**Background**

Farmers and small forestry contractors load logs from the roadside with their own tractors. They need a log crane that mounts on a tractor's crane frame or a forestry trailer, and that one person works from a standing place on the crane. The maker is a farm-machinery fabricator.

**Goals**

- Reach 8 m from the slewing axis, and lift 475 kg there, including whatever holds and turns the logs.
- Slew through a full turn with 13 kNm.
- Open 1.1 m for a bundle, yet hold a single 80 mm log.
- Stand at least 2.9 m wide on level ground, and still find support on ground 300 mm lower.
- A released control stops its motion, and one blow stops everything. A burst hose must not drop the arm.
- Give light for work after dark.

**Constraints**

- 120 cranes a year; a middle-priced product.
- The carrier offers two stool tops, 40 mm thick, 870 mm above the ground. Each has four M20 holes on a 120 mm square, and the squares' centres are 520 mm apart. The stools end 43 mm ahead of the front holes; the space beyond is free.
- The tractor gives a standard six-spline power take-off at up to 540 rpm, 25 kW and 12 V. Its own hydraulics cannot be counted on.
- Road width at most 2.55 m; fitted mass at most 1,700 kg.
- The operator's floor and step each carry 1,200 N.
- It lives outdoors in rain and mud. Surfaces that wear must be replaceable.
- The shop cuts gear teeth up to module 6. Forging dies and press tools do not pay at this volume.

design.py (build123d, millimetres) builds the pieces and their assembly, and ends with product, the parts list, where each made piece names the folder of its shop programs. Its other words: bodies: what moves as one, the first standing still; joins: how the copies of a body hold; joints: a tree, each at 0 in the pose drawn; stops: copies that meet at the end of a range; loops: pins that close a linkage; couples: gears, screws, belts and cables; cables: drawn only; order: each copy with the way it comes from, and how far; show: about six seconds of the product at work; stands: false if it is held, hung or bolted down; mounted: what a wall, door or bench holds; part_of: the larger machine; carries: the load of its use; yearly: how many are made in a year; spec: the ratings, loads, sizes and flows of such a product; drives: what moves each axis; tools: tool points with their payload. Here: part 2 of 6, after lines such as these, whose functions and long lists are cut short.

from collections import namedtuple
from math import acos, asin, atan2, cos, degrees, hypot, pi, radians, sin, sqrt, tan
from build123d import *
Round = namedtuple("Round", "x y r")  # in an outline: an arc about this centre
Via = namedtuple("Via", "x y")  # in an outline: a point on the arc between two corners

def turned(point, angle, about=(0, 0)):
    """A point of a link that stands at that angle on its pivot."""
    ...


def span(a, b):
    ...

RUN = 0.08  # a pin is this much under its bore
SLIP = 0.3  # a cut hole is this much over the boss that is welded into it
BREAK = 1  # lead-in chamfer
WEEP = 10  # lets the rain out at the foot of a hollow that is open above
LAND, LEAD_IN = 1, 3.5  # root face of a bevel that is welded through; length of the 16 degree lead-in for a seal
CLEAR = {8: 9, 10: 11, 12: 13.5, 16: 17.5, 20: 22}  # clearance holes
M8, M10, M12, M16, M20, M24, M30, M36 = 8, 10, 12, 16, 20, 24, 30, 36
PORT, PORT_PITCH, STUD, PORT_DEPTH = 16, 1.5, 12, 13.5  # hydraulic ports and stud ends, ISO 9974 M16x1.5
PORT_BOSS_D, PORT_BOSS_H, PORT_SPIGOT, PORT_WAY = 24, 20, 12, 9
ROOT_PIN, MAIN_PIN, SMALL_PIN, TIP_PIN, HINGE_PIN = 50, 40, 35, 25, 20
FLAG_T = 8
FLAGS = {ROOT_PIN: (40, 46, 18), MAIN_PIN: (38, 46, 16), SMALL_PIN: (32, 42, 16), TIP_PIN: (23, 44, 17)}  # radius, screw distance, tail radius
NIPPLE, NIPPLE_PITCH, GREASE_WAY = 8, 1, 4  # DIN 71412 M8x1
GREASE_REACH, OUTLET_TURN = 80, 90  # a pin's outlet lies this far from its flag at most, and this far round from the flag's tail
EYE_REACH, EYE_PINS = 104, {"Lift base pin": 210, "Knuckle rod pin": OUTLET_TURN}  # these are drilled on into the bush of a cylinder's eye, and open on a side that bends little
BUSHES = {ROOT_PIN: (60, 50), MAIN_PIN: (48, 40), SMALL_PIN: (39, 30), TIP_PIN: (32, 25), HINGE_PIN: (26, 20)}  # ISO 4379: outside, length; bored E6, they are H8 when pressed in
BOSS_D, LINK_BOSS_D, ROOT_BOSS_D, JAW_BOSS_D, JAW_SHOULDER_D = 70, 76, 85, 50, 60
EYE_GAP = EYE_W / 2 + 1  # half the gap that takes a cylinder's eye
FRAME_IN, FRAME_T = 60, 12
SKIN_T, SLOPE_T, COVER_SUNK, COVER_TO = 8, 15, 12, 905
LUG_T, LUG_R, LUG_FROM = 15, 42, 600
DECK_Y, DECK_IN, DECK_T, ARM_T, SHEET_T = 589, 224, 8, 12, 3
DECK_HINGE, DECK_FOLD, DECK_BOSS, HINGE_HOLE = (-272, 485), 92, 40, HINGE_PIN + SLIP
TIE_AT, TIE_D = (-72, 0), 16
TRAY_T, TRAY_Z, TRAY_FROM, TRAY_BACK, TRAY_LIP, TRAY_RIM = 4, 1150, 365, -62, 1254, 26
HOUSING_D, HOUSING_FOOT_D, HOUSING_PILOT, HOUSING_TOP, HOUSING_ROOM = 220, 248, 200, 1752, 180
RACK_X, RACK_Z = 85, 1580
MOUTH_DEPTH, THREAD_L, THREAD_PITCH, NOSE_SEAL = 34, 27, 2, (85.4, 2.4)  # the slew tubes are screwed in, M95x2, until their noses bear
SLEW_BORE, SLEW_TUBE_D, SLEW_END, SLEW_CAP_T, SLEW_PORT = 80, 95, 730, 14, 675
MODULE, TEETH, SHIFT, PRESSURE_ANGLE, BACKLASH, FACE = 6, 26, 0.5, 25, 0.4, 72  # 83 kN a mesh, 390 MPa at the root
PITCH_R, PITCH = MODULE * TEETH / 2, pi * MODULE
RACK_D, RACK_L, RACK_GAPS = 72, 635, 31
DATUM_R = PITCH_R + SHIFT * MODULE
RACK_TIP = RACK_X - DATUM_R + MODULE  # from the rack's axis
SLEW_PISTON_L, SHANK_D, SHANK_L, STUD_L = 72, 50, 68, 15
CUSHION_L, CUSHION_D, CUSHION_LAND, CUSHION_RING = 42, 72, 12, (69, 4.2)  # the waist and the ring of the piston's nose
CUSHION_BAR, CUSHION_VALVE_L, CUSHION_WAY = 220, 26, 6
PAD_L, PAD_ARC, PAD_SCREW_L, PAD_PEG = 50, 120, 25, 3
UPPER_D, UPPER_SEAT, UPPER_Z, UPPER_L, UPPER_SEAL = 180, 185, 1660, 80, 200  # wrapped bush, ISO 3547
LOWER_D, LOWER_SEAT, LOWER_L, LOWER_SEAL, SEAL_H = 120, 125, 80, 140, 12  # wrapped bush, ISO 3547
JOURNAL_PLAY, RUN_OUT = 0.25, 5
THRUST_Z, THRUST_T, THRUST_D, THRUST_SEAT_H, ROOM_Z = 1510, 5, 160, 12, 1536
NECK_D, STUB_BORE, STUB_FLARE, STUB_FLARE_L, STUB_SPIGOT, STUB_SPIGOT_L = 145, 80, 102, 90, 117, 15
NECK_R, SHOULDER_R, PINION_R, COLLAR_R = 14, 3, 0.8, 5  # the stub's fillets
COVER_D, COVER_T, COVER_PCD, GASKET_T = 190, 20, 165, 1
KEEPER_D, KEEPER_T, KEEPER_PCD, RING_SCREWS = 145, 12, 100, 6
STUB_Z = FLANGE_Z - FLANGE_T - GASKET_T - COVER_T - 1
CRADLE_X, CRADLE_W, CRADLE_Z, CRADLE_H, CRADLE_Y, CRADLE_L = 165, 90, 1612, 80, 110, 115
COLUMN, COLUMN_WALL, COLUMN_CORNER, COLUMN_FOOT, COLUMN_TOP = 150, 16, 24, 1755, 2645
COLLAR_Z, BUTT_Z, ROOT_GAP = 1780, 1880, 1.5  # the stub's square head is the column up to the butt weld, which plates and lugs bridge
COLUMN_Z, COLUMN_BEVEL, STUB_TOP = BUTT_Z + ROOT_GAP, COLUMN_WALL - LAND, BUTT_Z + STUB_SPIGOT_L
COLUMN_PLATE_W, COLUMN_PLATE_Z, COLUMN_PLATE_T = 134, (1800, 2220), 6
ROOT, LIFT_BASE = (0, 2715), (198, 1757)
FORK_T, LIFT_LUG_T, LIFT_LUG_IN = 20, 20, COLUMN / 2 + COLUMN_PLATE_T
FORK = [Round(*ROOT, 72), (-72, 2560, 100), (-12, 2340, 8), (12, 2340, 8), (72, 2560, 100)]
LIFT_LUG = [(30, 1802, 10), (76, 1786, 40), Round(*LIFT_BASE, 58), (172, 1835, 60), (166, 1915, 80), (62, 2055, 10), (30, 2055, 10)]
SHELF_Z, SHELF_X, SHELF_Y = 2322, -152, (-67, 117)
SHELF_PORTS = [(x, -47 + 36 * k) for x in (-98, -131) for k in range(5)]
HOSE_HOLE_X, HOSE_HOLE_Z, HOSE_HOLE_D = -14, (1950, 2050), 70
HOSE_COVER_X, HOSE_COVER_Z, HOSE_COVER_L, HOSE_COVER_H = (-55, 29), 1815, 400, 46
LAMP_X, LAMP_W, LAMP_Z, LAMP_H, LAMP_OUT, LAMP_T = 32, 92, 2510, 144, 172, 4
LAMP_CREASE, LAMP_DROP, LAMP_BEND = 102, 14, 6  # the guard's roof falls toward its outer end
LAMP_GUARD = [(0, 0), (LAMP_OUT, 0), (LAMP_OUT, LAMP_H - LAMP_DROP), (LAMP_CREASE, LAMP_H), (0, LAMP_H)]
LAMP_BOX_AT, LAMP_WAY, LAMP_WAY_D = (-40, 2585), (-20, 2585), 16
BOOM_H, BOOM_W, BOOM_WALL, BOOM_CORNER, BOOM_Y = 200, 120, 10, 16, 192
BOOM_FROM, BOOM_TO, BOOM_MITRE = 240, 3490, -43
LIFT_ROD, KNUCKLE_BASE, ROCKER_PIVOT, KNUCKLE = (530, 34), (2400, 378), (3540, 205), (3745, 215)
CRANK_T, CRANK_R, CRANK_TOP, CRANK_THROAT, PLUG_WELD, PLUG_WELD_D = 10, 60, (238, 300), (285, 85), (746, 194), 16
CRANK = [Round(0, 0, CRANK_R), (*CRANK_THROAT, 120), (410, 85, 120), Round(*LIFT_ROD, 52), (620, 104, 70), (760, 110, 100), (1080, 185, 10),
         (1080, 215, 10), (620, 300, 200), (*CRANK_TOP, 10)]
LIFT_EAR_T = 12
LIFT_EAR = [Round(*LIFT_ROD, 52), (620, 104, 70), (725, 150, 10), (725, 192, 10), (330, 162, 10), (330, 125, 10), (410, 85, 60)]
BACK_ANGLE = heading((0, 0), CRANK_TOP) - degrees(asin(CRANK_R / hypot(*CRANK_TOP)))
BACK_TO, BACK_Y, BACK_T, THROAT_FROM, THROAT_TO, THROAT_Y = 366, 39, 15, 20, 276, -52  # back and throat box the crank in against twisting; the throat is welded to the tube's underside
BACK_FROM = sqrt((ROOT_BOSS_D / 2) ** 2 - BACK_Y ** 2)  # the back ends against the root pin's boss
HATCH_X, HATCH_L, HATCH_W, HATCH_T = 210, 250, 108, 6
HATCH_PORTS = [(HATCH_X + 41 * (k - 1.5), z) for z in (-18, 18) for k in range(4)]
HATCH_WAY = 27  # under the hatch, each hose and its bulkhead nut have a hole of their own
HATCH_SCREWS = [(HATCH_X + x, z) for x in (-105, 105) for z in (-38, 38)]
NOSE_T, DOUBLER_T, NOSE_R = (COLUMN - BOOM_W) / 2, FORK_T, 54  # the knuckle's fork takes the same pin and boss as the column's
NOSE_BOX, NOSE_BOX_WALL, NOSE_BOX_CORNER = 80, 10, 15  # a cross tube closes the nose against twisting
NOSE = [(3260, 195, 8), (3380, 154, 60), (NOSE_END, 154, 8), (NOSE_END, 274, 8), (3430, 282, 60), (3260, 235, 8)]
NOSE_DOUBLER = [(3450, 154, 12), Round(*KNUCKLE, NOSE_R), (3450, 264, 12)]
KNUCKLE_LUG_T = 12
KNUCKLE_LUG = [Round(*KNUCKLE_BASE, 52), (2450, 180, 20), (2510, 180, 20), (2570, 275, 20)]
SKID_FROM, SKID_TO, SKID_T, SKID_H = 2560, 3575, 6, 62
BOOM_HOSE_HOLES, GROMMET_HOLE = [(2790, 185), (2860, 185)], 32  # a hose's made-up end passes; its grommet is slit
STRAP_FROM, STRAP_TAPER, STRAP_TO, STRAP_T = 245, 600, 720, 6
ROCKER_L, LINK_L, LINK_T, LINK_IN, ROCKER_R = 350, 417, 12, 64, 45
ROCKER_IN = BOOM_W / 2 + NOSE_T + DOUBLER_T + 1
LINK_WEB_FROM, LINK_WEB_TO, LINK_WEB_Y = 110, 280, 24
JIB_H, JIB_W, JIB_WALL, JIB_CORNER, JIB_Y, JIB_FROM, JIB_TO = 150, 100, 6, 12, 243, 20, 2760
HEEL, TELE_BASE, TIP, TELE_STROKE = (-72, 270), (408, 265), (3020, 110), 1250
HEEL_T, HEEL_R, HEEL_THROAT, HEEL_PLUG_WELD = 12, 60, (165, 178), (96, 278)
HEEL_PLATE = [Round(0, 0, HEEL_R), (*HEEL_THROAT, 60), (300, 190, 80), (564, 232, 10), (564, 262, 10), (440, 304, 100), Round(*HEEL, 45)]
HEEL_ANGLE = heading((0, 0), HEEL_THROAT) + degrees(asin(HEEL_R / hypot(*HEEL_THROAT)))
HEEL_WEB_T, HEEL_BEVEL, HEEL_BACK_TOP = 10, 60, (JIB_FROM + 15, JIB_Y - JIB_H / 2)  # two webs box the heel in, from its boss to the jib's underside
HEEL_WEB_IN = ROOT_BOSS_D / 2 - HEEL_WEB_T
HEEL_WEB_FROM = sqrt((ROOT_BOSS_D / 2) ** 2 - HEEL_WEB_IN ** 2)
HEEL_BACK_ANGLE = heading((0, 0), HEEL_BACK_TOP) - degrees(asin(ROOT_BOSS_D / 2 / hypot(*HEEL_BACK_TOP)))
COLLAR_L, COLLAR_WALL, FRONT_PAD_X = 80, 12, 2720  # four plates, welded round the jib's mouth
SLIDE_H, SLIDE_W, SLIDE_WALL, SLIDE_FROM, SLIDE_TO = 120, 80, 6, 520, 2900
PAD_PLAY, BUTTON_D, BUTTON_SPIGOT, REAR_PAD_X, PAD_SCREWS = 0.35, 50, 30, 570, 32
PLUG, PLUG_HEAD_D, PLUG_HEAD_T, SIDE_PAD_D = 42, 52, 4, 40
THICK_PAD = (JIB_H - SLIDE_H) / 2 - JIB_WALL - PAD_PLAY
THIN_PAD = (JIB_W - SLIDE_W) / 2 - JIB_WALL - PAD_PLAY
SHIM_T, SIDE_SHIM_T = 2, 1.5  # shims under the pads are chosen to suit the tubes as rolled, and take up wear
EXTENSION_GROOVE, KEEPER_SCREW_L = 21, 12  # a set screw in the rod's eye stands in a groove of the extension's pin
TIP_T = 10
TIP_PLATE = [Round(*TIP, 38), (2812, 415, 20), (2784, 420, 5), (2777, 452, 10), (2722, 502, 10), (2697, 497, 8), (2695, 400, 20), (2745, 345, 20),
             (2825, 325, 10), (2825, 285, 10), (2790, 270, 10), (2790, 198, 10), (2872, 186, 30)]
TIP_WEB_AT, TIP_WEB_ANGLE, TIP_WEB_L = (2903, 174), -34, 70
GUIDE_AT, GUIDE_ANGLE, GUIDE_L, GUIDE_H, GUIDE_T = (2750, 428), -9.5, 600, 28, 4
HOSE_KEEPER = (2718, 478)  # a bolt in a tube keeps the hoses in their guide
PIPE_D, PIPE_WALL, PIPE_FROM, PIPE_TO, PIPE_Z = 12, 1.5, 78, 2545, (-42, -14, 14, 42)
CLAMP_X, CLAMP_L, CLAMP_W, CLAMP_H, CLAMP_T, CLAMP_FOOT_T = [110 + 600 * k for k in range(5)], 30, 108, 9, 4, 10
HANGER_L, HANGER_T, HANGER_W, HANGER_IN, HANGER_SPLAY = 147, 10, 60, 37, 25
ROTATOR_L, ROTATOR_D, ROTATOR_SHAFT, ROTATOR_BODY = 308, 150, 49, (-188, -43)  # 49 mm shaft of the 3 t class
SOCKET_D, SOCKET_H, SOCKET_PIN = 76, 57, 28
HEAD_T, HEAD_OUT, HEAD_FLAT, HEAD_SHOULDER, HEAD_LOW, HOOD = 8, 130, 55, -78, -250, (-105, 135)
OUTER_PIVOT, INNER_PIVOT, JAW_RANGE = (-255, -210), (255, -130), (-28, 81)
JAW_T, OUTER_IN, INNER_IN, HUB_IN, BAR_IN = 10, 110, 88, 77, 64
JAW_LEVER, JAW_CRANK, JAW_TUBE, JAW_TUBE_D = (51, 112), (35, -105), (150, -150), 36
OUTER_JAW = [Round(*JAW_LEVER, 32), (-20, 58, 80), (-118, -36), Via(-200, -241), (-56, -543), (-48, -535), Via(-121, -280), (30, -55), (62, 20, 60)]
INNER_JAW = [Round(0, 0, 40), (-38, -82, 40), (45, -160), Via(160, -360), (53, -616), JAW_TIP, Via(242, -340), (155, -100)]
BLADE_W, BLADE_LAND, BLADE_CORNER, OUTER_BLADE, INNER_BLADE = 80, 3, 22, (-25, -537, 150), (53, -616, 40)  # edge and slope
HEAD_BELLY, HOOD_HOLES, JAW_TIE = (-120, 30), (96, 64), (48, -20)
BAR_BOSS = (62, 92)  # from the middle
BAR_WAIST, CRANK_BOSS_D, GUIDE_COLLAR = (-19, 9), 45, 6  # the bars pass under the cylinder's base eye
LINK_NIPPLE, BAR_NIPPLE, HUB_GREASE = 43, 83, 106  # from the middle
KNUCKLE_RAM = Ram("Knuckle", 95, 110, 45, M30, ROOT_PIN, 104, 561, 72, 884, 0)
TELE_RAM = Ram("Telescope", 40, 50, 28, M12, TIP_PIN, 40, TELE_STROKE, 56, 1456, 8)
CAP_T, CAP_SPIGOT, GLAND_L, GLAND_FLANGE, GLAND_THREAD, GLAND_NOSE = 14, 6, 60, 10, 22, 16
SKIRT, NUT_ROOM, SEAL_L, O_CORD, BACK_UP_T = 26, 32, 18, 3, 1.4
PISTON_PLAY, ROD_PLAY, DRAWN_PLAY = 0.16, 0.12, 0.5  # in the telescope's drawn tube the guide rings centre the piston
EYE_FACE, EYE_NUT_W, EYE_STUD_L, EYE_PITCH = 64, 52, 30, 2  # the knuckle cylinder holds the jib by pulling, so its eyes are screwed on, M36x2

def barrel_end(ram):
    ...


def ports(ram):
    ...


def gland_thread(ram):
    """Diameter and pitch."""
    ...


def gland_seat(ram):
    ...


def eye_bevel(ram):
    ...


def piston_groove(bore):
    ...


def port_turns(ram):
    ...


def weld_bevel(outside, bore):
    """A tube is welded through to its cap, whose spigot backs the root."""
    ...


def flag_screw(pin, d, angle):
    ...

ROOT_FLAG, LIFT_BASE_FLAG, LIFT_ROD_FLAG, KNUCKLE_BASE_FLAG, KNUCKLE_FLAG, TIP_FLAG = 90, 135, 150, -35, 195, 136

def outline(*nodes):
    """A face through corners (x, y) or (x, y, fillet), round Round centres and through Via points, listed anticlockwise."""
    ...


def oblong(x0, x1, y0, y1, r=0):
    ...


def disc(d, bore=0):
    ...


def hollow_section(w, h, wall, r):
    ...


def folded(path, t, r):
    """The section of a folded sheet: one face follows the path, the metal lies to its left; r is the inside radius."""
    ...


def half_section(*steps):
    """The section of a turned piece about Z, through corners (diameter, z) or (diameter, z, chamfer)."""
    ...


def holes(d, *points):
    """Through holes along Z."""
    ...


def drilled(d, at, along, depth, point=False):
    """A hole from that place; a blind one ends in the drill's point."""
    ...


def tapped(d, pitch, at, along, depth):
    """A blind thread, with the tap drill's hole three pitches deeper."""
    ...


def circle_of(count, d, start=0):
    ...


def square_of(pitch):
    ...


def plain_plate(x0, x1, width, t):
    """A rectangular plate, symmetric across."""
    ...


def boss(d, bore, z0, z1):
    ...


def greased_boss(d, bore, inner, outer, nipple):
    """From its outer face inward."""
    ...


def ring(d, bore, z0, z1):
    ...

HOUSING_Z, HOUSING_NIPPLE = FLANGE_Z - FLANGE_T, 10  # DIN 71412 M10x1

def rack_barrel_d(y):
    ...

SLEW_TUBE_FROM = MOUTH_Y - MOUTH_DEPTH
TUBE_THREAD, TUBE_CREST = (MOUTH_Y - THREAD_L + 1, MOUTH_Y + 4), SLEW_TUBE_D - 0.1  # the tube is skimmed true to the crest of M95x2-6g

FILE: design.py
def make_slew_tube():  # honed tube, threaded on its full wall and drawn to 500 Nm; the O-ring sits on the nose, which the oil's thrust does not pass
    mouth, end, (nose, seal), plain = SLEW_TUBE_FROM, SLEW_END - SLEW_CAP_T, NOSE_SEAL, SLEW_TUBE_D - 1.3 * THREAD_PITCH
    with BuildPart() as p:
        revolve(half_section((SLEW_BORE, mouth + LEAD_IN), (SLEW_BORE + 2 * BREAK, mouth), (nose, mouth), (nose, mouth + seal), (plain, mouth + seal), (plain, TUBE_THREAD[0] - 1),
                             (TUBE_CREST, TUBE_THREAD[0]), (TUBE_CREST, TUBE_THREAD[1]), (SLEW_TUBE_D, TUBE_THREAD[1] + 1), (SLEW_TUBE_D, end, weld_bevel(SLEW_TUBE_D, SLEW_BORE)), (SLEW_BORE, end)), Axis.Z)
        drilled(PORT_SPIGOT + 0.2, (SLEW_TUBE_D / 2, 0, SLEW_PORT), (-1, 0, 0), 10)
    return p.part


def make_slew_cap():
    with BuildPart() as p:
        revolve(half_section((0, -CAP_SPIGOT), (SLEW_BORE - SLIP, -CAP_SPIGOT, BREAK), (SLEW_BORE - SLIP, 0), (SLEW_TUBE_D, 0, 2),
                             (SLEW_TUBE_D, SLEW_CAP_T, 3), (0, SLEW_CAP_T)), Axis.Z)
    return p.part


def make_slew_rack():
    line, slope = RACK_TIP - MODULE, tan(radians(PRESSURE_ANGLE))
    root, top = (PITCH / 2 + BACKLASH) / 2 - 1.25 * MODULE * slope, (PITCH / 2 + BACKLASH) / 2 + 1.25 * MODULE * slope
    gap = outline((line - 1.25 * MODULE, root, 0.3 * MODULE), (line - 1.25 * MODULE, -root, 0.3 * MODULE), (line + 1.25 * MODULE, -top), (line + 1.25 * MODULE, top))
    with BuildPart() as p:
        revolve(half_section((0, -RACK_L / 2), (RACK_D, -RACK_L / 2, BREAK), (RACK_D, RACK_L / 2, BREAK), (0, RACK_L / 2)), Axis.Z)
        split(bisect_by=Plane.YZ.offset(RACK_TIP), keep=Keep.BOTTOM)
        with BuildSketch(Plane.XZ):
            with GridLocations(0, PITCH, 1, RACK_GAPS):
                add(gap)
        extrude(amount=RACK_D, both=True, mode=Mode.SUBTRACT)
        for way in (1, -1):
            tapped(M12, 1.75, (0, 0, way * RACK_L / 2), (0, 0, -way), STUD_L + 3)
    return p.part


PISTON_TOP = SHANK_L + SLEW_PISTON_L
CUSHION_RING_Z = PISTON_TOP - CUSHION_LAND + 4


def make_slew_piston():  # its shank pushes the rack, its stud only draws it back
    """Over the last 15 degrees the nose's ring has passed the port, and the waist lies under it. The trapped oil then leaves through the valve in the piston's
    face, at its set pressure whether warm or cold, and comes back in freely through the same valve's check."""
    d, groove, top, (floor, width) = SLEW_BORE - PISTON_PLAY, piston_groove(SLEW_BORE), PISTON_TOP, CUSHION_RING
    with BuildPart() as p:
        revolve(half_section((0, -STUD_L), (M12, -STUD_L, BREAK), (M12, -3), (M12 - 2.5, -3), (M12 - 2.5, 0), (SHANK_D, 0, BREAK), (SHANK_D, SHANK_L), (d, SHANK_L, BREAK),
                             (d, SHANK_L + 6), (groove, SHANK_L + 6), (groove, SHANK_L + 6 + SEAL_L), (d, SHANK_L + 6 + SEAL_L), (d, top - CUSHION_L), (CUSHION_D, top - CUSHION_L),
                             (CUSHION_D, top - CUSHION_LAND), (d, top - CUSHION_LAND), (d, CUSHION_RING_Z), (floor, CUSHION_RING_Z), (floor, CUSHION_RING_Z + width),
                             (d, CUSHION_RING_Z + width), (d, top, BREAK), (0, top)), Axis.Z)
        tapped(M20, PORT_PITCH, (0, 0, top), (0, 0, -1), CUSHION_VALVE_L + 4)
        drilled(CUSHION_WAY, (-CUSHION_D / 2, 0, top - CUSHION_VALVE_L - 8), (1, 0, 0), CUSHION_D)
        for x in (22, -22):
            drilled(8, (x, 0, top), (0, 0, -1), 10, point=True)
    return p.part


def make_rack_pad():  # a shell behind the rack, pegged by the end of a screw
    face, back = RACK_D / 2 + 0.1, SLEW_BORE / 2 - 0.05
    with BuildPart() as p:
        revolve(half_section((2 * face, -PAD_L / 2), (2 * back, -PAD_L / 2), (2 * back, PAD_L / 2), (2 * face, PAD_L / 2)).rotate(Axis.Z, -PAD_ARC / 2), Axis.Z, PAD_ARC)
        drilled(M12 + 0.2, (back, 0, 0), (-1, 0, 0), 6)
    return p.part


def tooth_gap():
    """The room between two involute teeth of the pinion, about +X."""
    base, angle = PITCH_R * cos(radians(PRESSURE_ANGLE)), radians(PRESSURE_ANGLE)
    start = (PITCH / 2 + BACKLASH - 2 * SHIFT * MODULE * tan(angle)) / 2 / PITCH_R - (tan(angle) - angle)
    radii = [DATUM_R + MODULE * k / 3 for k in range(-3, 5)]
    flank = [turned((r, 0), degrees(start + tan(acos(base / r)) - acos(base / r))) for r in radii]
    root, flat = DATUM_R - 1.25 * MODULE, 0.04 * MODULE
    with BuildSketch() as sketch:
        with BuildLine():
            for way in (1, -1):
                Spline(*[(x, way * y) for x, y in flank])
                TangentArc((root, way * flat), (flank[0][0], way * flank[0][1]), tangent=(0, way))
            Line((root, flat), (root, -flat))
            Line(flank[-1], (flank[-1][0], -flank[-1][1]))
        make_face()
    return sketch.sketch


def stub_head():
    return oblong(-COLUMN / 2, COLUMN / 2, -COLUMN / 2, COLUMN / 2, COLUMN_CORNER)


def stub_spigot():
    """It fills the tube's bore, and backs the root of the butt weld all round."""
    return oblong(-STUB_SPIGOT / 2, STUB_SPIGOT / 2, -STUB_SPIGOT / 2, STUB_SPIGOT / 2, COLUMN_CORNER - COLUMN_WALL)


def stub_ledge():
    """The tube's root face stands on it, which sets the gap; the first pass melts both."""
    half = COLUMN / 2 - COLUMN_BEVEL
    return oblong(-half, half, -half, half, COLUMN_CORNER - COLUMN_BEVEL)


def make_column_stub():
    gap = tooth_gap()
    with BuildPart() as p:
        add(stub_shaft())
        extrude(Plane.XY.offset(COLLAR_Z) * stub_head(), BUTT_Z - COLLAR_Z)
        fillet(p.faces().filter_by(Plane.XY).sort_by(Axis.Z)[-2].inner_wires().sort_by(SortBy.LENGTH)[-1].edges(), COLLAR_R)
        extrude(Plane.XY.offset(BUTT_Z) * stub_ledge(), ROOT_GAP)
        extrude(Plane.XY.offset(BUTT_Z) * stub_spigot(), STUB_SPIGOT_L)
        revolve(stub_bore(), Axis.Z, mode=Mode.SUBTRACT)
        with BuildSketch(Plane.XY.offset(RACK_Z)):
            with PolarLocations(0, TEETH):
                add(gap)
        extrude(amount=FACE / 2, both=True, mode=Mode.SUBTRACT)
        for x, y in circle_of(RING_SCREWS, KEEPER_PCD):
            tapped(M8, 1.25, (x, y, STUB_Z), (0, 0, 1), 16)
    return p.part


def stub_bore():
    return half_section((0, STUB_Z), (STUB_BORE + 4, STUB_Z), (STUB_BORE, STUB_Z + 2), (STUB_BORE, STUB_TOP - STUB_FLARE_L), (STUB_FLARE, STUB_TOP), (0, STUB_TOP))


def stub_shaft():
    """Journals, pinion and collar."""
    shoulder, tip = THRUST_Z + THRUST_T, 2 * (DATUM_R + MODULE)
    lower, upper = LOWER_D - JOURNAL_PLAY, UPPER_D - JOURNAL_PLAY
    with BuildPart() as p:
        revolve(half_section((0, STUB_Z), (lower, STUB_Z, 2), (lower, shoulder), (NECK_D, shoulder, BREAK), (NECK_D, RACK_Z - FACE / 2),
                             (tip, RACK_Z - FACE / 2, 2), (tip, RACK_Z + FACE / 2, 2), (NECK_D, RACK_Z + FACE / 2), (NECK_D, UPPER_Z), (upper, UPPER_Z, 2),
                             (upper, COLUMN_FOOT), (HOUSING_D, COLUMN_FOOT, BREAK), (HOUSING_D, COLLAR_Z, BREAK), (0, COLLAR_Z)), Axis.Z)
        for d, z, r in ((lower, shoulder, SHOULDER_R), (NECK_D, RACK_Z - FACE / 2, PINION_R), (NECK_D, RACK_Z + FACE / 2, PINION_R), (NECK_D, UPPER_Z, NECK_R),
                        (upper, COLUMN_FOOT, COLLAR_R)):
            fillet(p.edges().filter_by(GeomType.CIRCLE).filter_by(lambda e: span((e.radius, e.arc_center.Z), (d / 2, z)) < 0.01), r)
    return p.part


def make_bottom_cover():
    with BuildPart() as p:
        revolve(half_section((LOWER_D + 2, 0), (COVER_D, 0, BREAK), (COVER_D, COVER_T, BREAK), (LOWER_SEAL, COVER_T, BREAK), (LOWER_SEAL, COVER_T - SEAL_H),
                             (LOWER_D + 2, COVER_T - SEAL_H)), Axis.Z)
        with PolarLocations(COVER_PCD / 2, RING_SCREWS):
            Hole(CLEAR[M8] / 2)
    return p.part


def make_stub_keeper():
    with BuildPart() as p:
        revolve(half_section((STUB_BORE, 0, 3), (KEEPER_D, 0, BREAK), (KEEPER_D, KEEPER_T, BREAK), (STUB_BORE, KEEPER_T, 2)), Axis.Z)
        with PolarLocations(KEEPER_PCD / 2, RING_SCREWS):
            Hole(CLEAR[M8] / 2)
    return p.part


def make_cradle_arm():
    r, reach = rack_barrel_d(CRADLE_Y) / 2, CRADLE_X + CRADLE_W - RACK_X
    with BuildPart() as p:
        extrude(outline(turned((r, 0), -30), (reach - 40, -20, 20), (reach, CRADLE_Z - RACK_Z + 25, 10), (reach - 30, CRADLE_Z - RACK_Z + 55, 5),
                        (CRADLE_X - RACK_X, CRADLE_Z - RACK_Z + 55, 5), turned((r, 0), 50), Via(r, 0)), DECK_T)
    return p.part


def make_cradle():
    with BuildPart() as p:
        extrude(folded([(0, CRADLE_H), (0, 0), (CRADLE_W, 0), (CRADLE_W, CRADLE_H)], TRAY_T, 8), CRADLE_L)
    return p.part


# ---------------------------------------------------------------- column

def make_column_tube():
    with BuildPart() as p:
        extrude(Plane.XY.offset(COLUMN_Z) * hollow_section(COLUMN, COLUMN, COLUMN_WALL, COLUMN_CORNER), COLUMN_TOP - COLUMN_Z)
        chamfer(p.faces().sort_by(Axis.Z)[0].outer_wire().edges(), COLUMN_BEVEL)  # welded through to the stub's head, and ground flush
        for z in HOSE_HOLE_Z:
            drilled(HOSE_HOLE_D, (HOSE_HOLE_X, COLUMN / 2, z), (0, -1, 0), COLUMN_WALL)
        drilled(LAMP_WAY_D, (LAMP_WAY[0], COLUMN / 2, LAMP_WAY[1]), (0, -1, 0), COLUMN)
    return p.part


def make_column_plate():
    with BuildPart() as p:
        extrude(oblong(-COLUMN_PLATE_W / 2, COLUMN_PLATE_W / 2, *COLUMN_PLATE_Z, 12), COLUMN_PLATE_T)
    return p.part


def make_pierced_column_plate():
    with BuildPart() as p:
        add(make_column_plate())
        holes(HOSE_HOLE_D + 10, *[(HOSE_HOLE_X, z) for z in HOSE_HOLE_Z])
    return p.part


def make_column_cap():
    half = COLUMN / 2 - COLUMN_WALL / 2
    with BuildPart() as p:
        extrude(oblong(-half, half, -half, half, COLUMN_CORNER - COLUMN_WALL / 2), SKIN_T)
    return p.part


def make_fork_plate():
    with BuildPart() as p:
        extrude(outline(*FORK), FORK_T)
        holes(ROOT_PIN, ROOT)
        holes(M10, flag_screw(ROOT, ROOT_PIN, ROOT_FLAG))
        holes(M8, LAMP_BOX_AT)
        holes(LAMP_WAY_D, LAMP_WAY)
    return p.part


def make_lift_lug():
    with BuildPart() as p:
        extrude(outline(*LIFT_LUG), LIFT_LUG_T)
        holes(ROOT_PIN, LIFT_BASE)
        holes(M10, flag_screw(LIFT_BASE, ROOT_PIN, LIFT_BASE_FLAG))
    return p.part


def make_long_spacer():
    return boss(BOSS_D, ROOT_PIN, EYE_GAP - LIFT_LUG_IN, 0)


def make_hose_shelf():
    with BuildPart() as p:
        extrude(outline((SHELF_X, SHELF_Y[0], 10), (-COLUMN / 2, SHELF_Y[0]), (-COLUMN / 2, SHELF_Y[1], 10), (SHELF_X, SHELF_Y[1], 10)), SKIN_T)
        holes(PORT + 0.5, *SHELF_PORTS)
    return p.part


def make_hose_cover():
    back, front = HOSE_COVER_X
    with BuildPart() as p:
        extrude(folded([(front, 0), (front, HOSE_COVER_H), (back, HOSE_COVER_H)], SHEET_T, 4), HOSE_COVER_L)
    return p.part


def make_lamp_guard():
    with BuildPart() as p:
        extrude(folded(LAMP_GUARD, LAMP_T, LAMP_BEND), LAMP_W / 2, both=True)
        drilled(CLEAR[M8], (LAMP_OUT / 2 + 15, 0, 0), (0, 1, 0), LAMP_T)
    return p.part


def make_lamp_back():
    with BuildPart() as p:
        extrude(outline(LAMP_GUARD[0], *[(*corner, LAMP_BEND + LAMP_T) for corner in LAMP_GUARD[1:-1]], LAMP_GUARD[-1]), LAMP_T)
        extrude(oblong(55, LAMP_OUT - 14, 14, LAMP_H - 25, 12), LAMP_T, mode=Mode.SUBTRACT)
    return p.part


# ---------------------------------------------------------------- main boom

def make_boom_tube():
    with BuildPart() as p:
        extrude(Plane.XY.offset(BOOM_FROM) * hollow_section(BOOM_H, BOOM_W, BOOM_WALL, BOOM_CORNER), BOOM_TO)
        split(bisect_by=Plane((0, 0, BOOM_TO), z_dir=(-tan(radians(BOOM_MITRE)), 0, 1)), keep=Keep.BOTTOM)
        for along, up in BOOM_HOSE_HOLES:
            drilled(GROMMET_HOLE, (up - BOOM_Y, BOOM_W / 2, along), (0, -1, 0), BOOM_WALL)
    return p.part


def make_crank_plate():
    with BuildPart() as p:
        extrude(outline(*CRANK), CRANK_T)
        holes(ROOT_BOSS_D + SLIP, (0, 0))
        holes(ROOT_PIN, LIFT_ROD)
        holes(PLUG_WELD_D, PLUG_WELD)
    return p.part


def make_lift_ear():
    with BuildPart() as p:
        extrude(outline(*LIFT_EAR), LIFT_EAR_T)
        holes(ROOT_PIN, LIFT_ROD)
        holes(M10, flag_screw(LIFT_ROD, ROOT_PIN, LIFT_ROD_FLAG))
    return p.part


def make_crank_back():
    with BuildPart() as p:
        extrude(oblong(BACK_FROM, BACK_TO, -BOOM_W / 2, BOOM_W / 2), BACK_T)
        split(bisect_by=Plane((BACK_TO, 0, BACK_T - CRANK_T), z_dir=(cos(radians(BACK_ANGLE)), 0, -sin(radians(BACK_ANGLE)))), keep=Keep.BOTTOM)  # bevelled clear of the tube's end
        holes(HATCH_WAY, *HATCH_PORTS)
        holes(M10, *HATCH_SCREWS)
    return p.part


def make_crank_throat():
    return plain_plate(THROAT_FROM, THROAT_TO, BOOM_W, SKIN_T)


def make_boom_strap():
    half = BOOM_W / 2 - BOOM_CORNER
    with BuildPart() as p:
        extrude(outline((STRAP_FROM, -half), (STRAP_TAPER, -half, 100), (STRAP_TO, -half / 3, 10), (STRAP_TO, half / 3, 10), (STRAP_TAPER, half, 100), (STRAP_FROM, half)), STRAP_T)
    return p.part


def make_hose_hatch():
    with BuildPart() as p:
        extrude(oblong(HATCH_X - HATCH_L / 2, HATCH_X + HATCH_L / 2, -HATCH_W / 2, HATCH_W / 2, 12), HATCH_T)
        holes(PORT + 0.5, *HATCH_PORTS)
        holes(CLEAR[M10], *HATCH_SCREWS)
    return p.part


def make_root_boss():
    return boss(ROOT_BOSS_D, BUSHES[ROOT_PIN][0], 1 - COLUMN / 2, COLUMN / 2 - 1)


def make_short_spacer():
    return boss(BOSS_D, ROOT_PIN, EYE_GAP - BOOM_W / 2, 0)


def make_knuckle_lug():
    with BuildPart() as p:
        extrude(outline(*KNUCKLE_LUG), KNUCKLE_LUG_T)
        holes(ROOT_PIN, KNUCKLE_BASE)
        holes(M10, flag_screw(KNUCKLE_BASE, ROOT_PIN, KNUCKLE_BASE_FLAG))
    return p.part


def make_boom_skid():
    x, y = BOOM_W / 2 + SKID_T, SKID_H - SKID_T
    with BuildPart() as p:
        extrude(Plane.XY.offset(SKID_FROM) * folded([(-x, y), (-x, -SKID_T), (x, -SKID_T), (x, y)], SKID_T, BOOM_CORNER - 2), SKID_TO - SKID_FROM)
    return p.part


def make_nose_plate():
    with BuildPart() as p:
        extrude(outline(*NOSE), NOSE_T)
        holes(BOSS_D + SLIP, ROCKER_PIVOT)
    return p.part


def make_nose_box():
    with BuildPart() as p:
        extrude(hollow_section(NOSE_BOX, NOSE_BOX, NOSE_BOX_WALL, NOSE_BOX_CORNER), BOOM_W / 2, both=True)
    return p.part


def make_nose_doubler():
    with BuildPart() as p:
        extrude(outline(*NOSE_DOUBLER), DOUBLER_T)
        holes(BOSS_D + SLIP, ROCKER_PIVOT)
        holes(ROOT_PIN, KNUCKLE)
        holes(M10, flag_screw(KNUCKLE, ROOT_PIN, KNUCKLE_FLAG))
    return p.part


def make_rocker_boss():
    return boss(BOSS_D, BUSHES[MAIN_PIN][0], 1 - ROCKER_IN, ROCKER_IN - 1)


# ---------------------------------------------------------------- knuckle linkage

def make_rocker():
    with BuildPart() as p:
        extrude(outline(Round(0, 0, ROCKER_R), Round(ROCKER_L, 0, ROCKER_R)), LINK_T)
        holes(MAIN_PIN, (0, 0))
        holes(ROOT_PIN, (ROCKER_L, 0))
        holes(M10, flag_screw((0, 0), MAIN_PIN, 0), flag_screw((ROCKER_L, 0), ROOT_PIN, 180))
    return p.part


def make_link_plate():
    with BuildPart() as p:
        extrude(outline(Round(0, 0, 47), Round(LINK_L, 0, 42)), LINK_T)
        holes(LINK_BOSS_D + SLIP, (0, 0))
        holes(MAIN_PIN, (LINK_L, 0))
        holes(M10, flag_screw((LINK_L, 0), MAIN_PIN, 180))
    return p.part


def make_link_web():
    return plain_plate(LINK_WEB_FROM, LINK_WEB_TO, 2 * LINK_IN, SKIN_T)


def make_link_boss():
    return greased_boss(LINK_BOSS_D, BUSHES[ROOT_PIN][0], EYE_GAP, ROCKER_IN - 1, LINK_NIPPLE)


# ---------------------------------------------------------------- jib and extension

def make_jib_tube():
    with BuildPart() as p:
        extrude(Plane.XY.offset(JIB_FROM) * hollow_section(JIB_H, JIB_W, JIB_WALL, JIB_CORNER), JIB_TO - JIB_FROM)
        drilled(TIP_PIN, (TELE_BASE[1] - JIB_Y, JIB_W / 2, TELE_BASE[0]), (0, -1, 0), JIB_W)
        for way in (1, -1):
            drilled(SIDE_PAD_D + 0.5, (0, way * JIB_W / 2, FRONT_PAD_X), (0, -way, 0), JIB_WALL)
            for along in (FRONT_PAD_X - PAD_SCREWS / 2, FRONT_PAD_X + PAD_SCREWS / 2):
                drilled(CLEAR[M8], (way * JIB_H / 2, 0, along), (-way, 0, 0), JIB_WALL)
    return p.part


COLLAR_H, COLLAR_W = (size + 2 * COLLAR_WALL for size in (JIB_H, JIB_W))


def make_jib_collar():
    with BuildPart() as p:
        extrude(oblong(-COLLAR_L / 2, COLLAR_L / 2, -JIB_W / 2, JIB_W / 2), COLLAR_WALL)
        holes(M8, (PAD_SCREWS / 2, 0), (-PAD_SCREWS / 2, 0))
    return p.part


def make_collar_cheek():
    half = (COLLAR_H - COLLAR_WALL) / 2
    with BuildPart() as p:
        extrude(oblong(-COLLAR_L / 2, COLLAR_L / 2, -half, half), COLLAR_WALL)
        holes(PLUG, (0, 0))
    return p.part


def make_heel_plate():
    with BuildPart() as p:
        extrude(outline(*HEEL_PLATE), HEEL_T)
        holes(ROOT_BOSS_D + SLIP, (0, 0))
        holes(BOSS_D + SLIP, HEEL)
        holes(TIP_PIN, TELE_BASE)
        holes(PLUG_WELD_D, HEEL_PLUG_WELD)
    return p.part


def heel_wall(angle, off):
    """A plate that rises at that angle, that far beside the knuckle pin; its end is bevelled to lie on the jib's underside."""
    tip = (JIB_Y - JIB_H / 2 - off * cos(radians(angle))) / sin(radians(angle))
    with BuildPart() as p:
        extrude(Plane.XZ * outline((HEEL_WEB_FROM, 0), (tip, 0), (tip - HEEL_WEB_T / tan(radians(HEEL_BEVEL)), HEEL_WEB_T), (HEEL_WEB_FROM, HEEL_WEB_T)), JIB_W / 2, both=True)
    return p.part


def make_heel_web():
    return heel_wall(HEEL_ANGLE, -ROOT_BOSS_D / 2)


def make_heel_back():
    return heel_wall(HEEL_BACK_ANGLE, HEEL_WEB_IN)


def make_heel_boss():
    return boss(BOSS_D, BUSHES[MAIN_PIN][0], 1 - LINK_IN, LINK_IN - 1)


def make_jib_pipe():
    return ring(PIPE_D, PIPE_D - 2 * PIPE_WALL, PIPE_FROM, PIPE_TO)


def make_clamp_plate():
    with BuildPart() as p:
        extrude(oblong(-CLAMP_L / 2, CLAMP_L / 2, -CLAMP_W / 2, CLAMP_W / 2, 6), CLAMP_T)
        holes(CLEAR[M8], (0, 0))
    return p.part


def make_clamp_foot():
    with BuildPart() as p:
        extrude(oblong(-CLAMP_L / 2, CLAMP_L / 2, JIB_CORNER - JIB_W / 2, JIB_W / 2 - JIB_CORNER, 6), CLAMP_FOOT_T)
        holes(M8, (0, 0))
    return p.part


def pad_plate(t):
    """Pegged by the ends of two bolts."""
    with BuildPart() as p:
        extrude(oblong(-PAD_L / 2, PAD_L / 2, -27, 27, 4), t)
        holes(M8 + 0.2, (PAD_SCREWS / 2, 0), (-PAD_SCREWS / 2, 0))
    return p.part


def make_front_pad():
    return pad_plate(THICK_PAD - SHIM_T)


def make_pad_shim():
    return pad_plate(SHIM_T)


PLUG_SEAT = COLLAR_WALL + SIDE_SHIM_T


def make_side_plug():  # screwed down on its shim in the collar's cheek, it backs the side pad
    nose, top = SIDE_PAD_D - 1, PLUG_SEAT + PLUG_HEAD_T
    with BuildPart() as p:
        revolve(half_section((0, 0), (nose, 0), (PLUG, (PLUG - nose) / 2), (PLUG, PLUG_SEAT - 3), (PLUG - 2.5, PLUG_SEAT - 3), (PLUG - 2.5, PLUG_SEAT), (PLUG_HEAD_D, PLUG_SEAT),
                             (PLUG_HEAD_D, top, BREAK), (0, top)), Axis.Z)
        for x in (10, -10):
            drilled(6, (x, 0, top), (0, 0, -1), 6, point=True)
    return p.part


def make_side_pad():  # it lies in a plain hole of the jib's wall, and is only pressed
    with BuildPart() as p:
        revolve(half_section((0, 0), (SIDE_PAD_D, 0, BREAK), (SIDE_PAD_D, THIN_PAD + JIB_WALL), (0, THIN_PAD + JIB_WALL)), Axis.Z)
    return p.part


def button(t, shim):
    """A rear slide pad, pocketed in the extension's wall."""
    with BuildPart() as p:
        revolve(half_section((0, 1 - SLIDE_WALL), (BUTTON_SPIGOT - 0.2, 1 - SLIDE_WALL, BREAK), (BUTTON_SPIGOT - 0.2, shim), (BUTTON_D, shim), (BUTTON_D, t, BREAK), (0, t)), Axis.Z)
    return p.part


def make_rear_pad():
    return button(THICK_PAD, SHIM_T)


def make_rear_side_pad():
    return button(THIN_PAD, SIDE_SHIM_T)


TELE_ROD = (TELE_BASE[0] + TELE_RAM.closed, TELE_BASE[1])


def make_extension_tube():
    with BuildPart() as p:
        extrude(Plane.XY.offset(SLIDE_FROM) * hollow_section(SLIDE_H, SLIDE_W, SLIDE_WALL, JIB_CORNER), SLIDE_TO - SLIDE_FROM)
        drilled(TIP_PIN, (TELE_ROD[1] - JIB_Y, SLIDE_W / 2, TELE_ROD[0]), (0, -1, 0), SLIDE_W)
        drilled(M8 + 2, (SLIDE_H / 2, 0, TELE_ROD[0]), (-1, 0, 0), SLIDE_WALL)
        drilled(BUTTON_SPIGOT, (0, SLIDE_W / 2, REAR_PAD_X), (0, -1, 0), SLIDE_W)
        drilled(BUTTON_SPIGOT, (SLIDE_H / 2, 0, REAR_PAD_X), (-1, 0, 0), SLIDE_H)
    return p.part


def make_extension_cap():
    with BuildPart() as p:
        extrude(oblong(3 - SLIDE_H / 2, SLIDE_H / 2 - 3, 3 - SLIDE_W / 2, SLIDE_W / 2 - 3, JIB_CORNER - 3), SLIDE_WALL)
        holes(WEEP, (0, 0))
    return p.part


def make_tip_plate():
    with BuildPart() as p:
        extrude(outline(*TIP_PLATE), TIP_T)
        holes(TIP_PIN, TIP)
        holes(CLEAR[M8], HOSE_KEEPER)
        holes(M10, flag_screw(TIP, TIP_PIN, TIP_FLAG))
    return p.part


def make_tip_web():
    return plain_plate(0, TIP_WEB_L, SLIDE_W, SLIDE_WALL)


def make_keeper_tube():
    return ring(PIPE_D, PIPE_D - 2 * PIPE_WALL, -SLIDE_W / 2, SLIDE_W / 2)


def make_hose_guide():
    half = SLIDE_W / 2
    with BuildPart() as p:
        extrude(folded([(-half, GUIDE_H), (-half, 0), (half, 0), (half, GUIDE_H)], GUIDE_T, 5), GUIDE_L)
        fillet(p.edges().filter_by(Axis.X).group_by(Axis.Z)[-1].group_by(Axis.Y)[-1], 14)
        for along in (GUIDE_L / 2, GUIDE_L - 55):
            drilled(12, (0, 0, along), (0, 1, 0), GUIDE_T)
    return p.part


# ---------------------------------------------------------------- hanger and grapple

def make_hanger_boss():
    return boss(JAW_BOSS_D, BUSHES[TIP_PIN][0], 1 - SLIDE_W / 2, SLIDE_W / 2 - 1)


def make_hanger_ear():
    top = turned((-HANGER_T / 2, -JAW_BOSS_D / 2), HANGER_SPLAY)
    knee = (HANGER_IN, top[1] - (HANGER_IN - top[0]) / tan(radians(HANGER_SPLAY)))
    with BuildPart() as p:
        extrude(folded([top, knee, (HANGER_IN, -HANGER_L - HANGER_W / 2)], HANGER_T, 25), HANGER_W / 2, both=True)
        fillet(p.edges().filter_by(Axis.X).group_by(Axis.Y)[0], HANGER_W / 2 - 2)
        drilled(TIP_PIN, (HANGER_IN, -HANGER_L, 0), (1, 0, 0), HANGER_T)
    return p.part

def make_grapple_head():
    path = [(HEAD_OUT, HEAD_LOW - 10), (HEAD_OUT, HEAD_SHOULDER), (HEAD_FLAT, 0), (-HEAD_FLAT, 0), (-HEAD_OUT, HEAD_SHOULDER), (-HEAD_OUT, HEAD_LOW - 10)]
    relief = HEAD_SHOULDER - 22
    side = outline(Round(*OUTER_PIVOT, OUTER_PIVOT[1] - HEAD_LOW), (190, HEAD_LOW, 80), Round(*INNER_PIVOT, 38), (HOOD[1], relief, 8), (HOOD[1], 10), (HOOD[0], 10),
                   (HOOD[0], relief, 8))
    with BuildPart() as p:
        extrude(Plane.ZY * folded(path, HEAD_T, 16), 320, both=True)
        extrude(side, HEAD_OUT + 1, both=True, mode=Mode.INTERSECT)
        holes(SMALL_PIN, OUTER_PIVOT, INNER_PIVOT)
        for x, z in square_of(1):
            drilled(CLEAR[M8], (x * HOOD_HOLES[0], 0, z * HOOD_HOLES[1]), (0, -1, 0), HEAD_T)
    return p.part


def make_head_belly():
    return plain_plate(*HEAD_BELLY, 2 * (HEAD_OUT - HEAD_T), HEAD_T)


def make_head_socket():
    with BuildPart() as p:
        add(boss(SOCKET_D, ROTATOR_SHAFT + SLIP, 0, SOCKET_H))
        drilled(TIP_PIN, (SOCKET_D / 2, 0, SOCKET_PIN), (-1, 0, 0), SOCKET_D)
    return p.part


def make_outer_jaw_plate():
    with BuildPart() as p:
        extrude(outline(*OUTER_JAW), JAW_T)
        holes(JAW_BOSS_D + SLIP, (0, 0))
        holes(SMALL_PIN, JAW_LEVER)
    return p.part


def make_inner_jaw_plate():
    with BuildPart() as p:
        extrude(outline(*INNER_JAW), JAW_T)
        holes(JAW_BOSS_D + SLIP, (0, 0))
        holes(TIP_PIN, JAW_CRANK)
    return p.part


JAW_END = HEAD_OUT - HEAD_T - 1


def make_outer_jaw_hub():  # its shoulders space the jaw's plates
    half = [(JAW_SHOULDER_D, OUTER_IN), (JAW_BOSS_D, OUTER_IN), (JAW_BOSS_D, JAW_END, BREAK), (BUSHES[SMALL_PIN][0], JAW_END, BREAK)]
    with BuildPart() as p:
        revolve(half_section(*half, *[(d, -z, *c) for d, z, *c in half[::-1]]), Axis.Z)
        drilled(NIPPLE, (-JAW_SHOULDER_D / 2, 0, 0), (1, 0, 0), JAW_SHOULDER_D / 2)
    return p.part


def make_inner_jaw_hub():
    bore, end, shoulder = BUSHES[SMALL_PIN][0], HUB_IN - JAW_END, INNER_IN + JAW_T - JAW_END
    with BuildPart() as p:
        revolve(half_section((bore, end, BREAK), (JAW_BOSS_D, end, BREAK), (JAW_BOSS_D, shoulder), (JAW_SHOULDER_D, shoulder), (JAW_SHOULDER_D, 0, BREAK), (bore, 0, BREAK)), Axis.Z)
    return p.part


LEVER_BOSS_L, LEVER_SCREW_L = OUTER_IN - BAR_BOSS[1] - 1, 10
HEAD_END = HEAD_OUT + LEVER_BOSS_L


def make_lever_boss():  # on the head too
    with BuildPart() as p:
        add(boss(JAW_BOSS_D, SMALL_PIN, -LEVER_BOSS_L, 0))
        drilled(M8, (JAW_BOSS_D / 2, 0, -LEVER_BOSS_L / 2), (-1, 0, 0), JAW_BOSS_D / 2)
    return p.part


def make_jaw_tube():
    return ring(JAW_TUBE_D, JAW_TUBE_D - 10, -INNER_IN, INNER_IN)


def make_jaw_tie():
    return ring(TIE_D, 0, -INNER_IN, INNER_IN)


def outer_blade_blank():
    c = BLADE_CORNER
    with BuildPart() as p:
        extrude(outline((0, c - OUTER_IN), (c, -OUTER_IN), (BLADE_W, -OUTER_IN), (BLADE_W, OUTER_IN), (c, OUTER_IN), (0, OUTER_IN - c)), JAW_T)
    return p.part


def inner_blade_blank():
    return plain_plate(0, BLADE_W, 2 * INNER_IN, JAW_T)


def blade(blank):
    """The cross member at a jaw's tip, bevelled to slip under a log."""
    with BuildPart() as p:
        add(blank)
        split(bisect_by=Plane((0, 0, BLADE_LAND), z_dir=(-1, 0, 1)), keep=Keep.BOTTOM)
    return p.part


def make_outer_blade():
    return blade(outer_blade_blank())


def make_inner_blade():
    return blade(inner_blade_blank())


LEVER_AT, CRANK_AT = turned(JAW_LEVER, 0, OUTER_PIVOT), turned(JAW_CRANK, 0, INNER_PIVOT)
BAR_L = span(LEVER_AT, CRANK_AT)


def make_guide_bar():
    low, high = BAR_WAIST
    with BuildPart() as p:
        extrude(outline(Round(0, 0, 35), (90, low, 60), (BAR_L - 60, low, 30), Round(BAR_L, 0, 32), (BAR_L - 60, high, 30), (90, high, 60)), JAW_T)
        holes(JAW_BOSS_D + SLIP, (0, 0))
        holes(CRANK_BOSS_D + SLIP, (BAR_L, 0))
    return p.part


def make_guide_bar_boss():
    return greased_boss(JAW_BOSS_D, BUSHES[SMALL_PIN][0], *BAR_BOSS, BAR_NIPPLE)


def make_crank_boss():
    return boss(CRANK_BOSS_D, BUSHES[TIP_PIN][0], -BUSHES[TIP_PIN][1], 0)


# ---------------------------------------------------------------- pins

def flag(d, bore=None):
    r, reach, tail = FLAGS[d]
    with BuildPart() as p:
        extrude(outline(Round(0, 0, r), Round(reach, 0, tail)), FLAG_T)
        holes(bore or d + 0.2, (0, 0))
        holes(CLEAR[M10], (reach, 0))
    return p.part


def make_rocker_keeper():
    return flag(MAIN_PIN, CLEAR[M12])


def grease_way(d, mouth, outlet, turn=OUTLET_TURN, nipple=NIPPLE):
    """A nipple's thread in a pin's end, and the way from there to the bearing."""
    way = (0, 0, 1 if outlet > mouth else -1)
    drilled(nipple, (0, 0, mouth), way, 9)
    drilled(nipple - NIPPLE_PITCH, (0, 0, mouth), way, abs(outlet - mouth) + GREASE_WAY, point=True)
    drilled(GREASE_WAY, (*turned((d / 2, 0), turn), outlet), (*turned((-1, 0), turn), 0), d / 2)


def flag_pin(d, grip, proud=0.5, reach=GREASE_REACH, **way):
    """A greased pin that is welded into its flag; the larger ones take an end washer too."""
    end = -grip - proud
    with BuildPart() as p:
        revolve(half_section((0, end), (d - RUN, end, 2), (d - RUN, FLAG_T, BREAK), (0, FLAG_T)), Axis.Z)
        grease_way(d, FLAG_T, -min(grip / 2, reach), **way)
        if d >= MAIN_PIN:
            tapped(M12, 1.75, (0, 0, end), (0, 0, 1), 23)
    return p.part


PIN_THREAD = {SMALL_PIN: (M24, 3, 36), TIP_PIN: (M16, 2, 25), HINGE_PIN: (M12, 1.75, 19)}  # diameter, pitch, length
PIN_HEAD = 7


def pin_tail(d, shoulder):
    """From the axis outward: the thread for a lock nut that is drawn up against the pin's shoulder."""
    thread, pitch, length = PIN_THREAD[d]
    relief = thread - 1.5 * pitch
    return [(0, shoulder - length), (thread, shoulder - length, 1.5), (thread, shoulder - 6), (relief, shoulder - 6), (relief, shoulder - 2.5), (thread, shoulder - 2.5),
            (thread, shoulder), (d - RUN, shoulder, BREAK)]


def headed_pin(d, grip):
    with BuildPart() as p:
        revolve(half_section(*pin_tail(d, -grip - 0.5), (d - RUN, 0), (d + 14, 0), (d + 14, PIN_HEAD, 2), (0, PIN_HEAD)), Axis.Z)
    return p.part


def dimple(z):
    """The seat of a set screw in a jaw's shaft."""
    drilled(M8 + 0.2, ((SMALL_PIN - RUN) / 2, 0, z), (-1, 0, 0), 1.8, point=True)


def plain_pin(d, length):
    with BuildPart() as p:
        revolve(half_section((0, -length / 2), (d, -length / 2, 1.5), (d, length / 2, 1.5), (0, length / 2)), Axis.Z)
    return p.part


FLAG_PINS = {"Root pin": (ROOT_PIN, COLUMN + 2 * FORK_T), "Lift base pin": (ROOT_PIN, 2 * (LIFT_LUG_IN + LIFT_LUG_T)), "Lift rod pin": (ROOT_PIN, BOOM_W + 2 * (CRANK_T + LIFT_EAR_T)),
             "Knuckle base pin": (ROOT_PIN, BOOM_W + 2 * KNUCKLE_LUG_T), "Knuckle rod pin": (ROOT_PIN, 2 * (ROCKER_IN + LINK_T), 0), "Rocker pin": (MAIN_PIN, 2 * (ROCKER_IN + LINK_T), 0),
             "Heel pin": (MAIN_PIN, 2 * (LINK_IN + LINK_T)), "Main pin": (MAIN_PIN, 2 * (FRAME_IN + FRAME_T)), "Leg ram pin": (SMALL_PIN, 2 * (EYE_GAP + LUG_T)),
             "Tip pin": (TIP_PIN, SLIDE_W + 2 * TIP_T)}  # diameter, grip
HEADED_PINS = {"Jaw shaft": (SMALL_PIN, 2 * HEAD_END), "Telescope pin": (TIP_PIN, JIB_W + 2 * HEEL_T), "Hanger pin": (TIP_PIN, 2 * (HANGER_IN + HANGER_T)),
               "Socket pin": (TIP_PIN, SOCKET_D), "Hinge pin": (HINGE_PIN, 2 * DECK_T + ARM_T + DECK_BOSS + 2)}


def eye_pin(kind):
    """Its long grease way is drilled wider, and takes the slew housing's size of nipple."""
    return flag_pin(*FLAG_PINS[kind], reach=EYE_REACH, turn=EYE_PINS[kind], nipple=HOUSING_NIPPLE)


def make_flag_50():
    return flag(ROOT_PIN)


def make_flag_40():
    return flag(MAIN_PIN)


def make_flag_35():
    return flag(SMALL_PIN)


def make_flag_25():
    return flag(TIP_PIN)


def make_root_pin():
    return flag_pin(*FLAG_PINS["Root pin"])


def make_lift_base_pin():
    return eye_pin("Lift base pin")


def make_lift_rod_pin():
    return flag_pin(*FLAG_PINS["Lift rod pin"])


def make_knuckle_base_pin():
    return flag_pin(*FLAG_PINS["Knuckle base pin"])


def make_knuckle_rod_pin():
    return eye_pin("Knuckle rod pin")


def make_rocker_pin():
    return flag_pin(*FLAG_PINS["Rocker pin"])


def make_heel_pin():
    return flag_pin(*FLAG_PINS["Heel pin"])


def make_main_pin():
    return flag_pin(*FLAG_PINS["Main pin"])


def make_leg_ram_pin():
    return flag_pin(*FLAG_PINS["Leg ram pin"])


def make_tip_pin():
    return flag_pin(*FLAG_PINS["Tip pin"])


JAW_SHAFT_END = -2 * HEAD_END - 0.5 - PIN_THREAD[SMALL_PIN][2]


def make_jaw_shaft():  # greased from both ends
    with BuildPart() as p:
        add(headed_pin(*HEADED_PINS["Jaw shaft"]))
        for way, mouth in ((1, PIN_HEAD), (-1, JAW_SHAFT_END)):
            grease_way(SMALL_PIN, mouth, way * HUB_GREASE - HEAD_END)
            dimple(way * (HEAD_END - LEVER_BOSS_L / 2) - HEAD_END)
    return p.part


def make_telescope_pin():
    return headed_pin(*HEADED_PINS["Telescope pin"])


def make_hanger_pin():
    with BuildPart() as p:
        add(headed_pin(*HEADED_PINS["Hanger pin"]))
        grease_way(TIP_PIN, PIN_HEAD, -HANGER_IN - HANGER_T)
    return p.part


def make_socket_pin():
    return headed_pin(*HEADED_PINS["Socket pin"])


GUIDE_SEAT = -GUIDE_COLLAR - BUSHES[TIP_PIN][1] - 1.5


def make_guide_pin():  # welded into the jaw's plate, with its collar inside
    d = TIP_PIN - RUN
    with BuildPart() as p:
        revolve(half_section(*pin_tail(TIP_PIN, GUIDE_SEAT), (d, -GUIDE_COLLAR), (CRANK_BOSS_D, -GUIDE_COLLAR, BREAK), (CRANK_BOSS_D, 0), (d, 0), (d, JAW_T, 2), (0, JAW_T)), Axis.Z)
        grease_way(TIP_PIN, JAW_T, (GUIDE_SEAT - GUIDE_COLLAR) / 2)
    return p.part


def make_hinge_pin():
    return headed_pin(*HEADED_PINS["Hinge pin"])


def make_lever_shaft():  # dimpled for its set screws
    with BuildPart() as p:
        add(plain_pin(SMALL_PIN - RUN, 2 * (OUTER_IN + JAW_T)))
        for way in (1, -1):
            dimple(way * (OUTER_IN - LEVER_BOSS_L / 2))
    return p.part


def make_extension_pin():
    half = [(EXTENSION_GROOVE, M8 / 2 + 0.1), (TIP_PIN - RUN, M8 / 2 + 0.1), (TIP_PIN - RUN, SLIDE_W / 2 - 0.5, BREAK), (0, SLIDE_W / 2 - 0.5)]
    with BuildPart() as p:
        revolve(half_section(*half, *[(d, -z, *c) for d, z, *c in half[::-1]]), Axis.Z)
    return p.part


def make_end_washer():
    with BuildPart() as p:
        extrude(disc(ROOT_PIN + 10, CLEAR[M12]), FLAG_T)
    return p.part


# ---------------------------------------------------------------- cylinders

def barrel(ram):
    """Honed tube, threaded for the gland."""
    end, seat, (thread, pitch) = barrel_end(ram), gland_seat(ram), gland_thread(ram)
    tapped_mouth = [(ram.outside, end), (thread, end), (thread, seat)]
    turned_mouth = [(ram.outside, end, BREAK), (thread, end, BREAK), (thread, seat + 4), (thread + 0.6, seat + 4), (thread + 0.6, seat)]
    with BuildPart() as p:
        revolve(half_section((ram.bore, ram.start), (ram.outside, ram.start, weld_bevel(ram.outside, ram.bore)), *(tapped_mouth if ram is TELE_RAM else turned_mouth),
                             (ram.bore + 2 * BREAK, seat), (ram.bore, seat - LEAD_IN)), Axis.Z)
        for along, turn in zip(ports(ram), port_turns(ram)):
            drilled(PORT_SPIGOT + 0.2, (0, 0, along), (*turned((1, 0), turn), 0), ram.outside)
    return p.part


def eye_end(ram, d, face, way):
    """Where an eye goes on, from the axis outward: a stud for a screwed eye, or the bevel for a welded one."""
    if ram is not KNUCKLE_RAM:
        return [(0, face), (d, face, eye_bevel(ram))]
    tip, relief = face + way * EYE_STUD_L, M36 - 1.5 * EYE_PITCH
    return [(0, tip), (M36, tip, 2), (M36, face + way * 5), (relief, face + way * 5), (relief, face), (d, face, BREAK)]
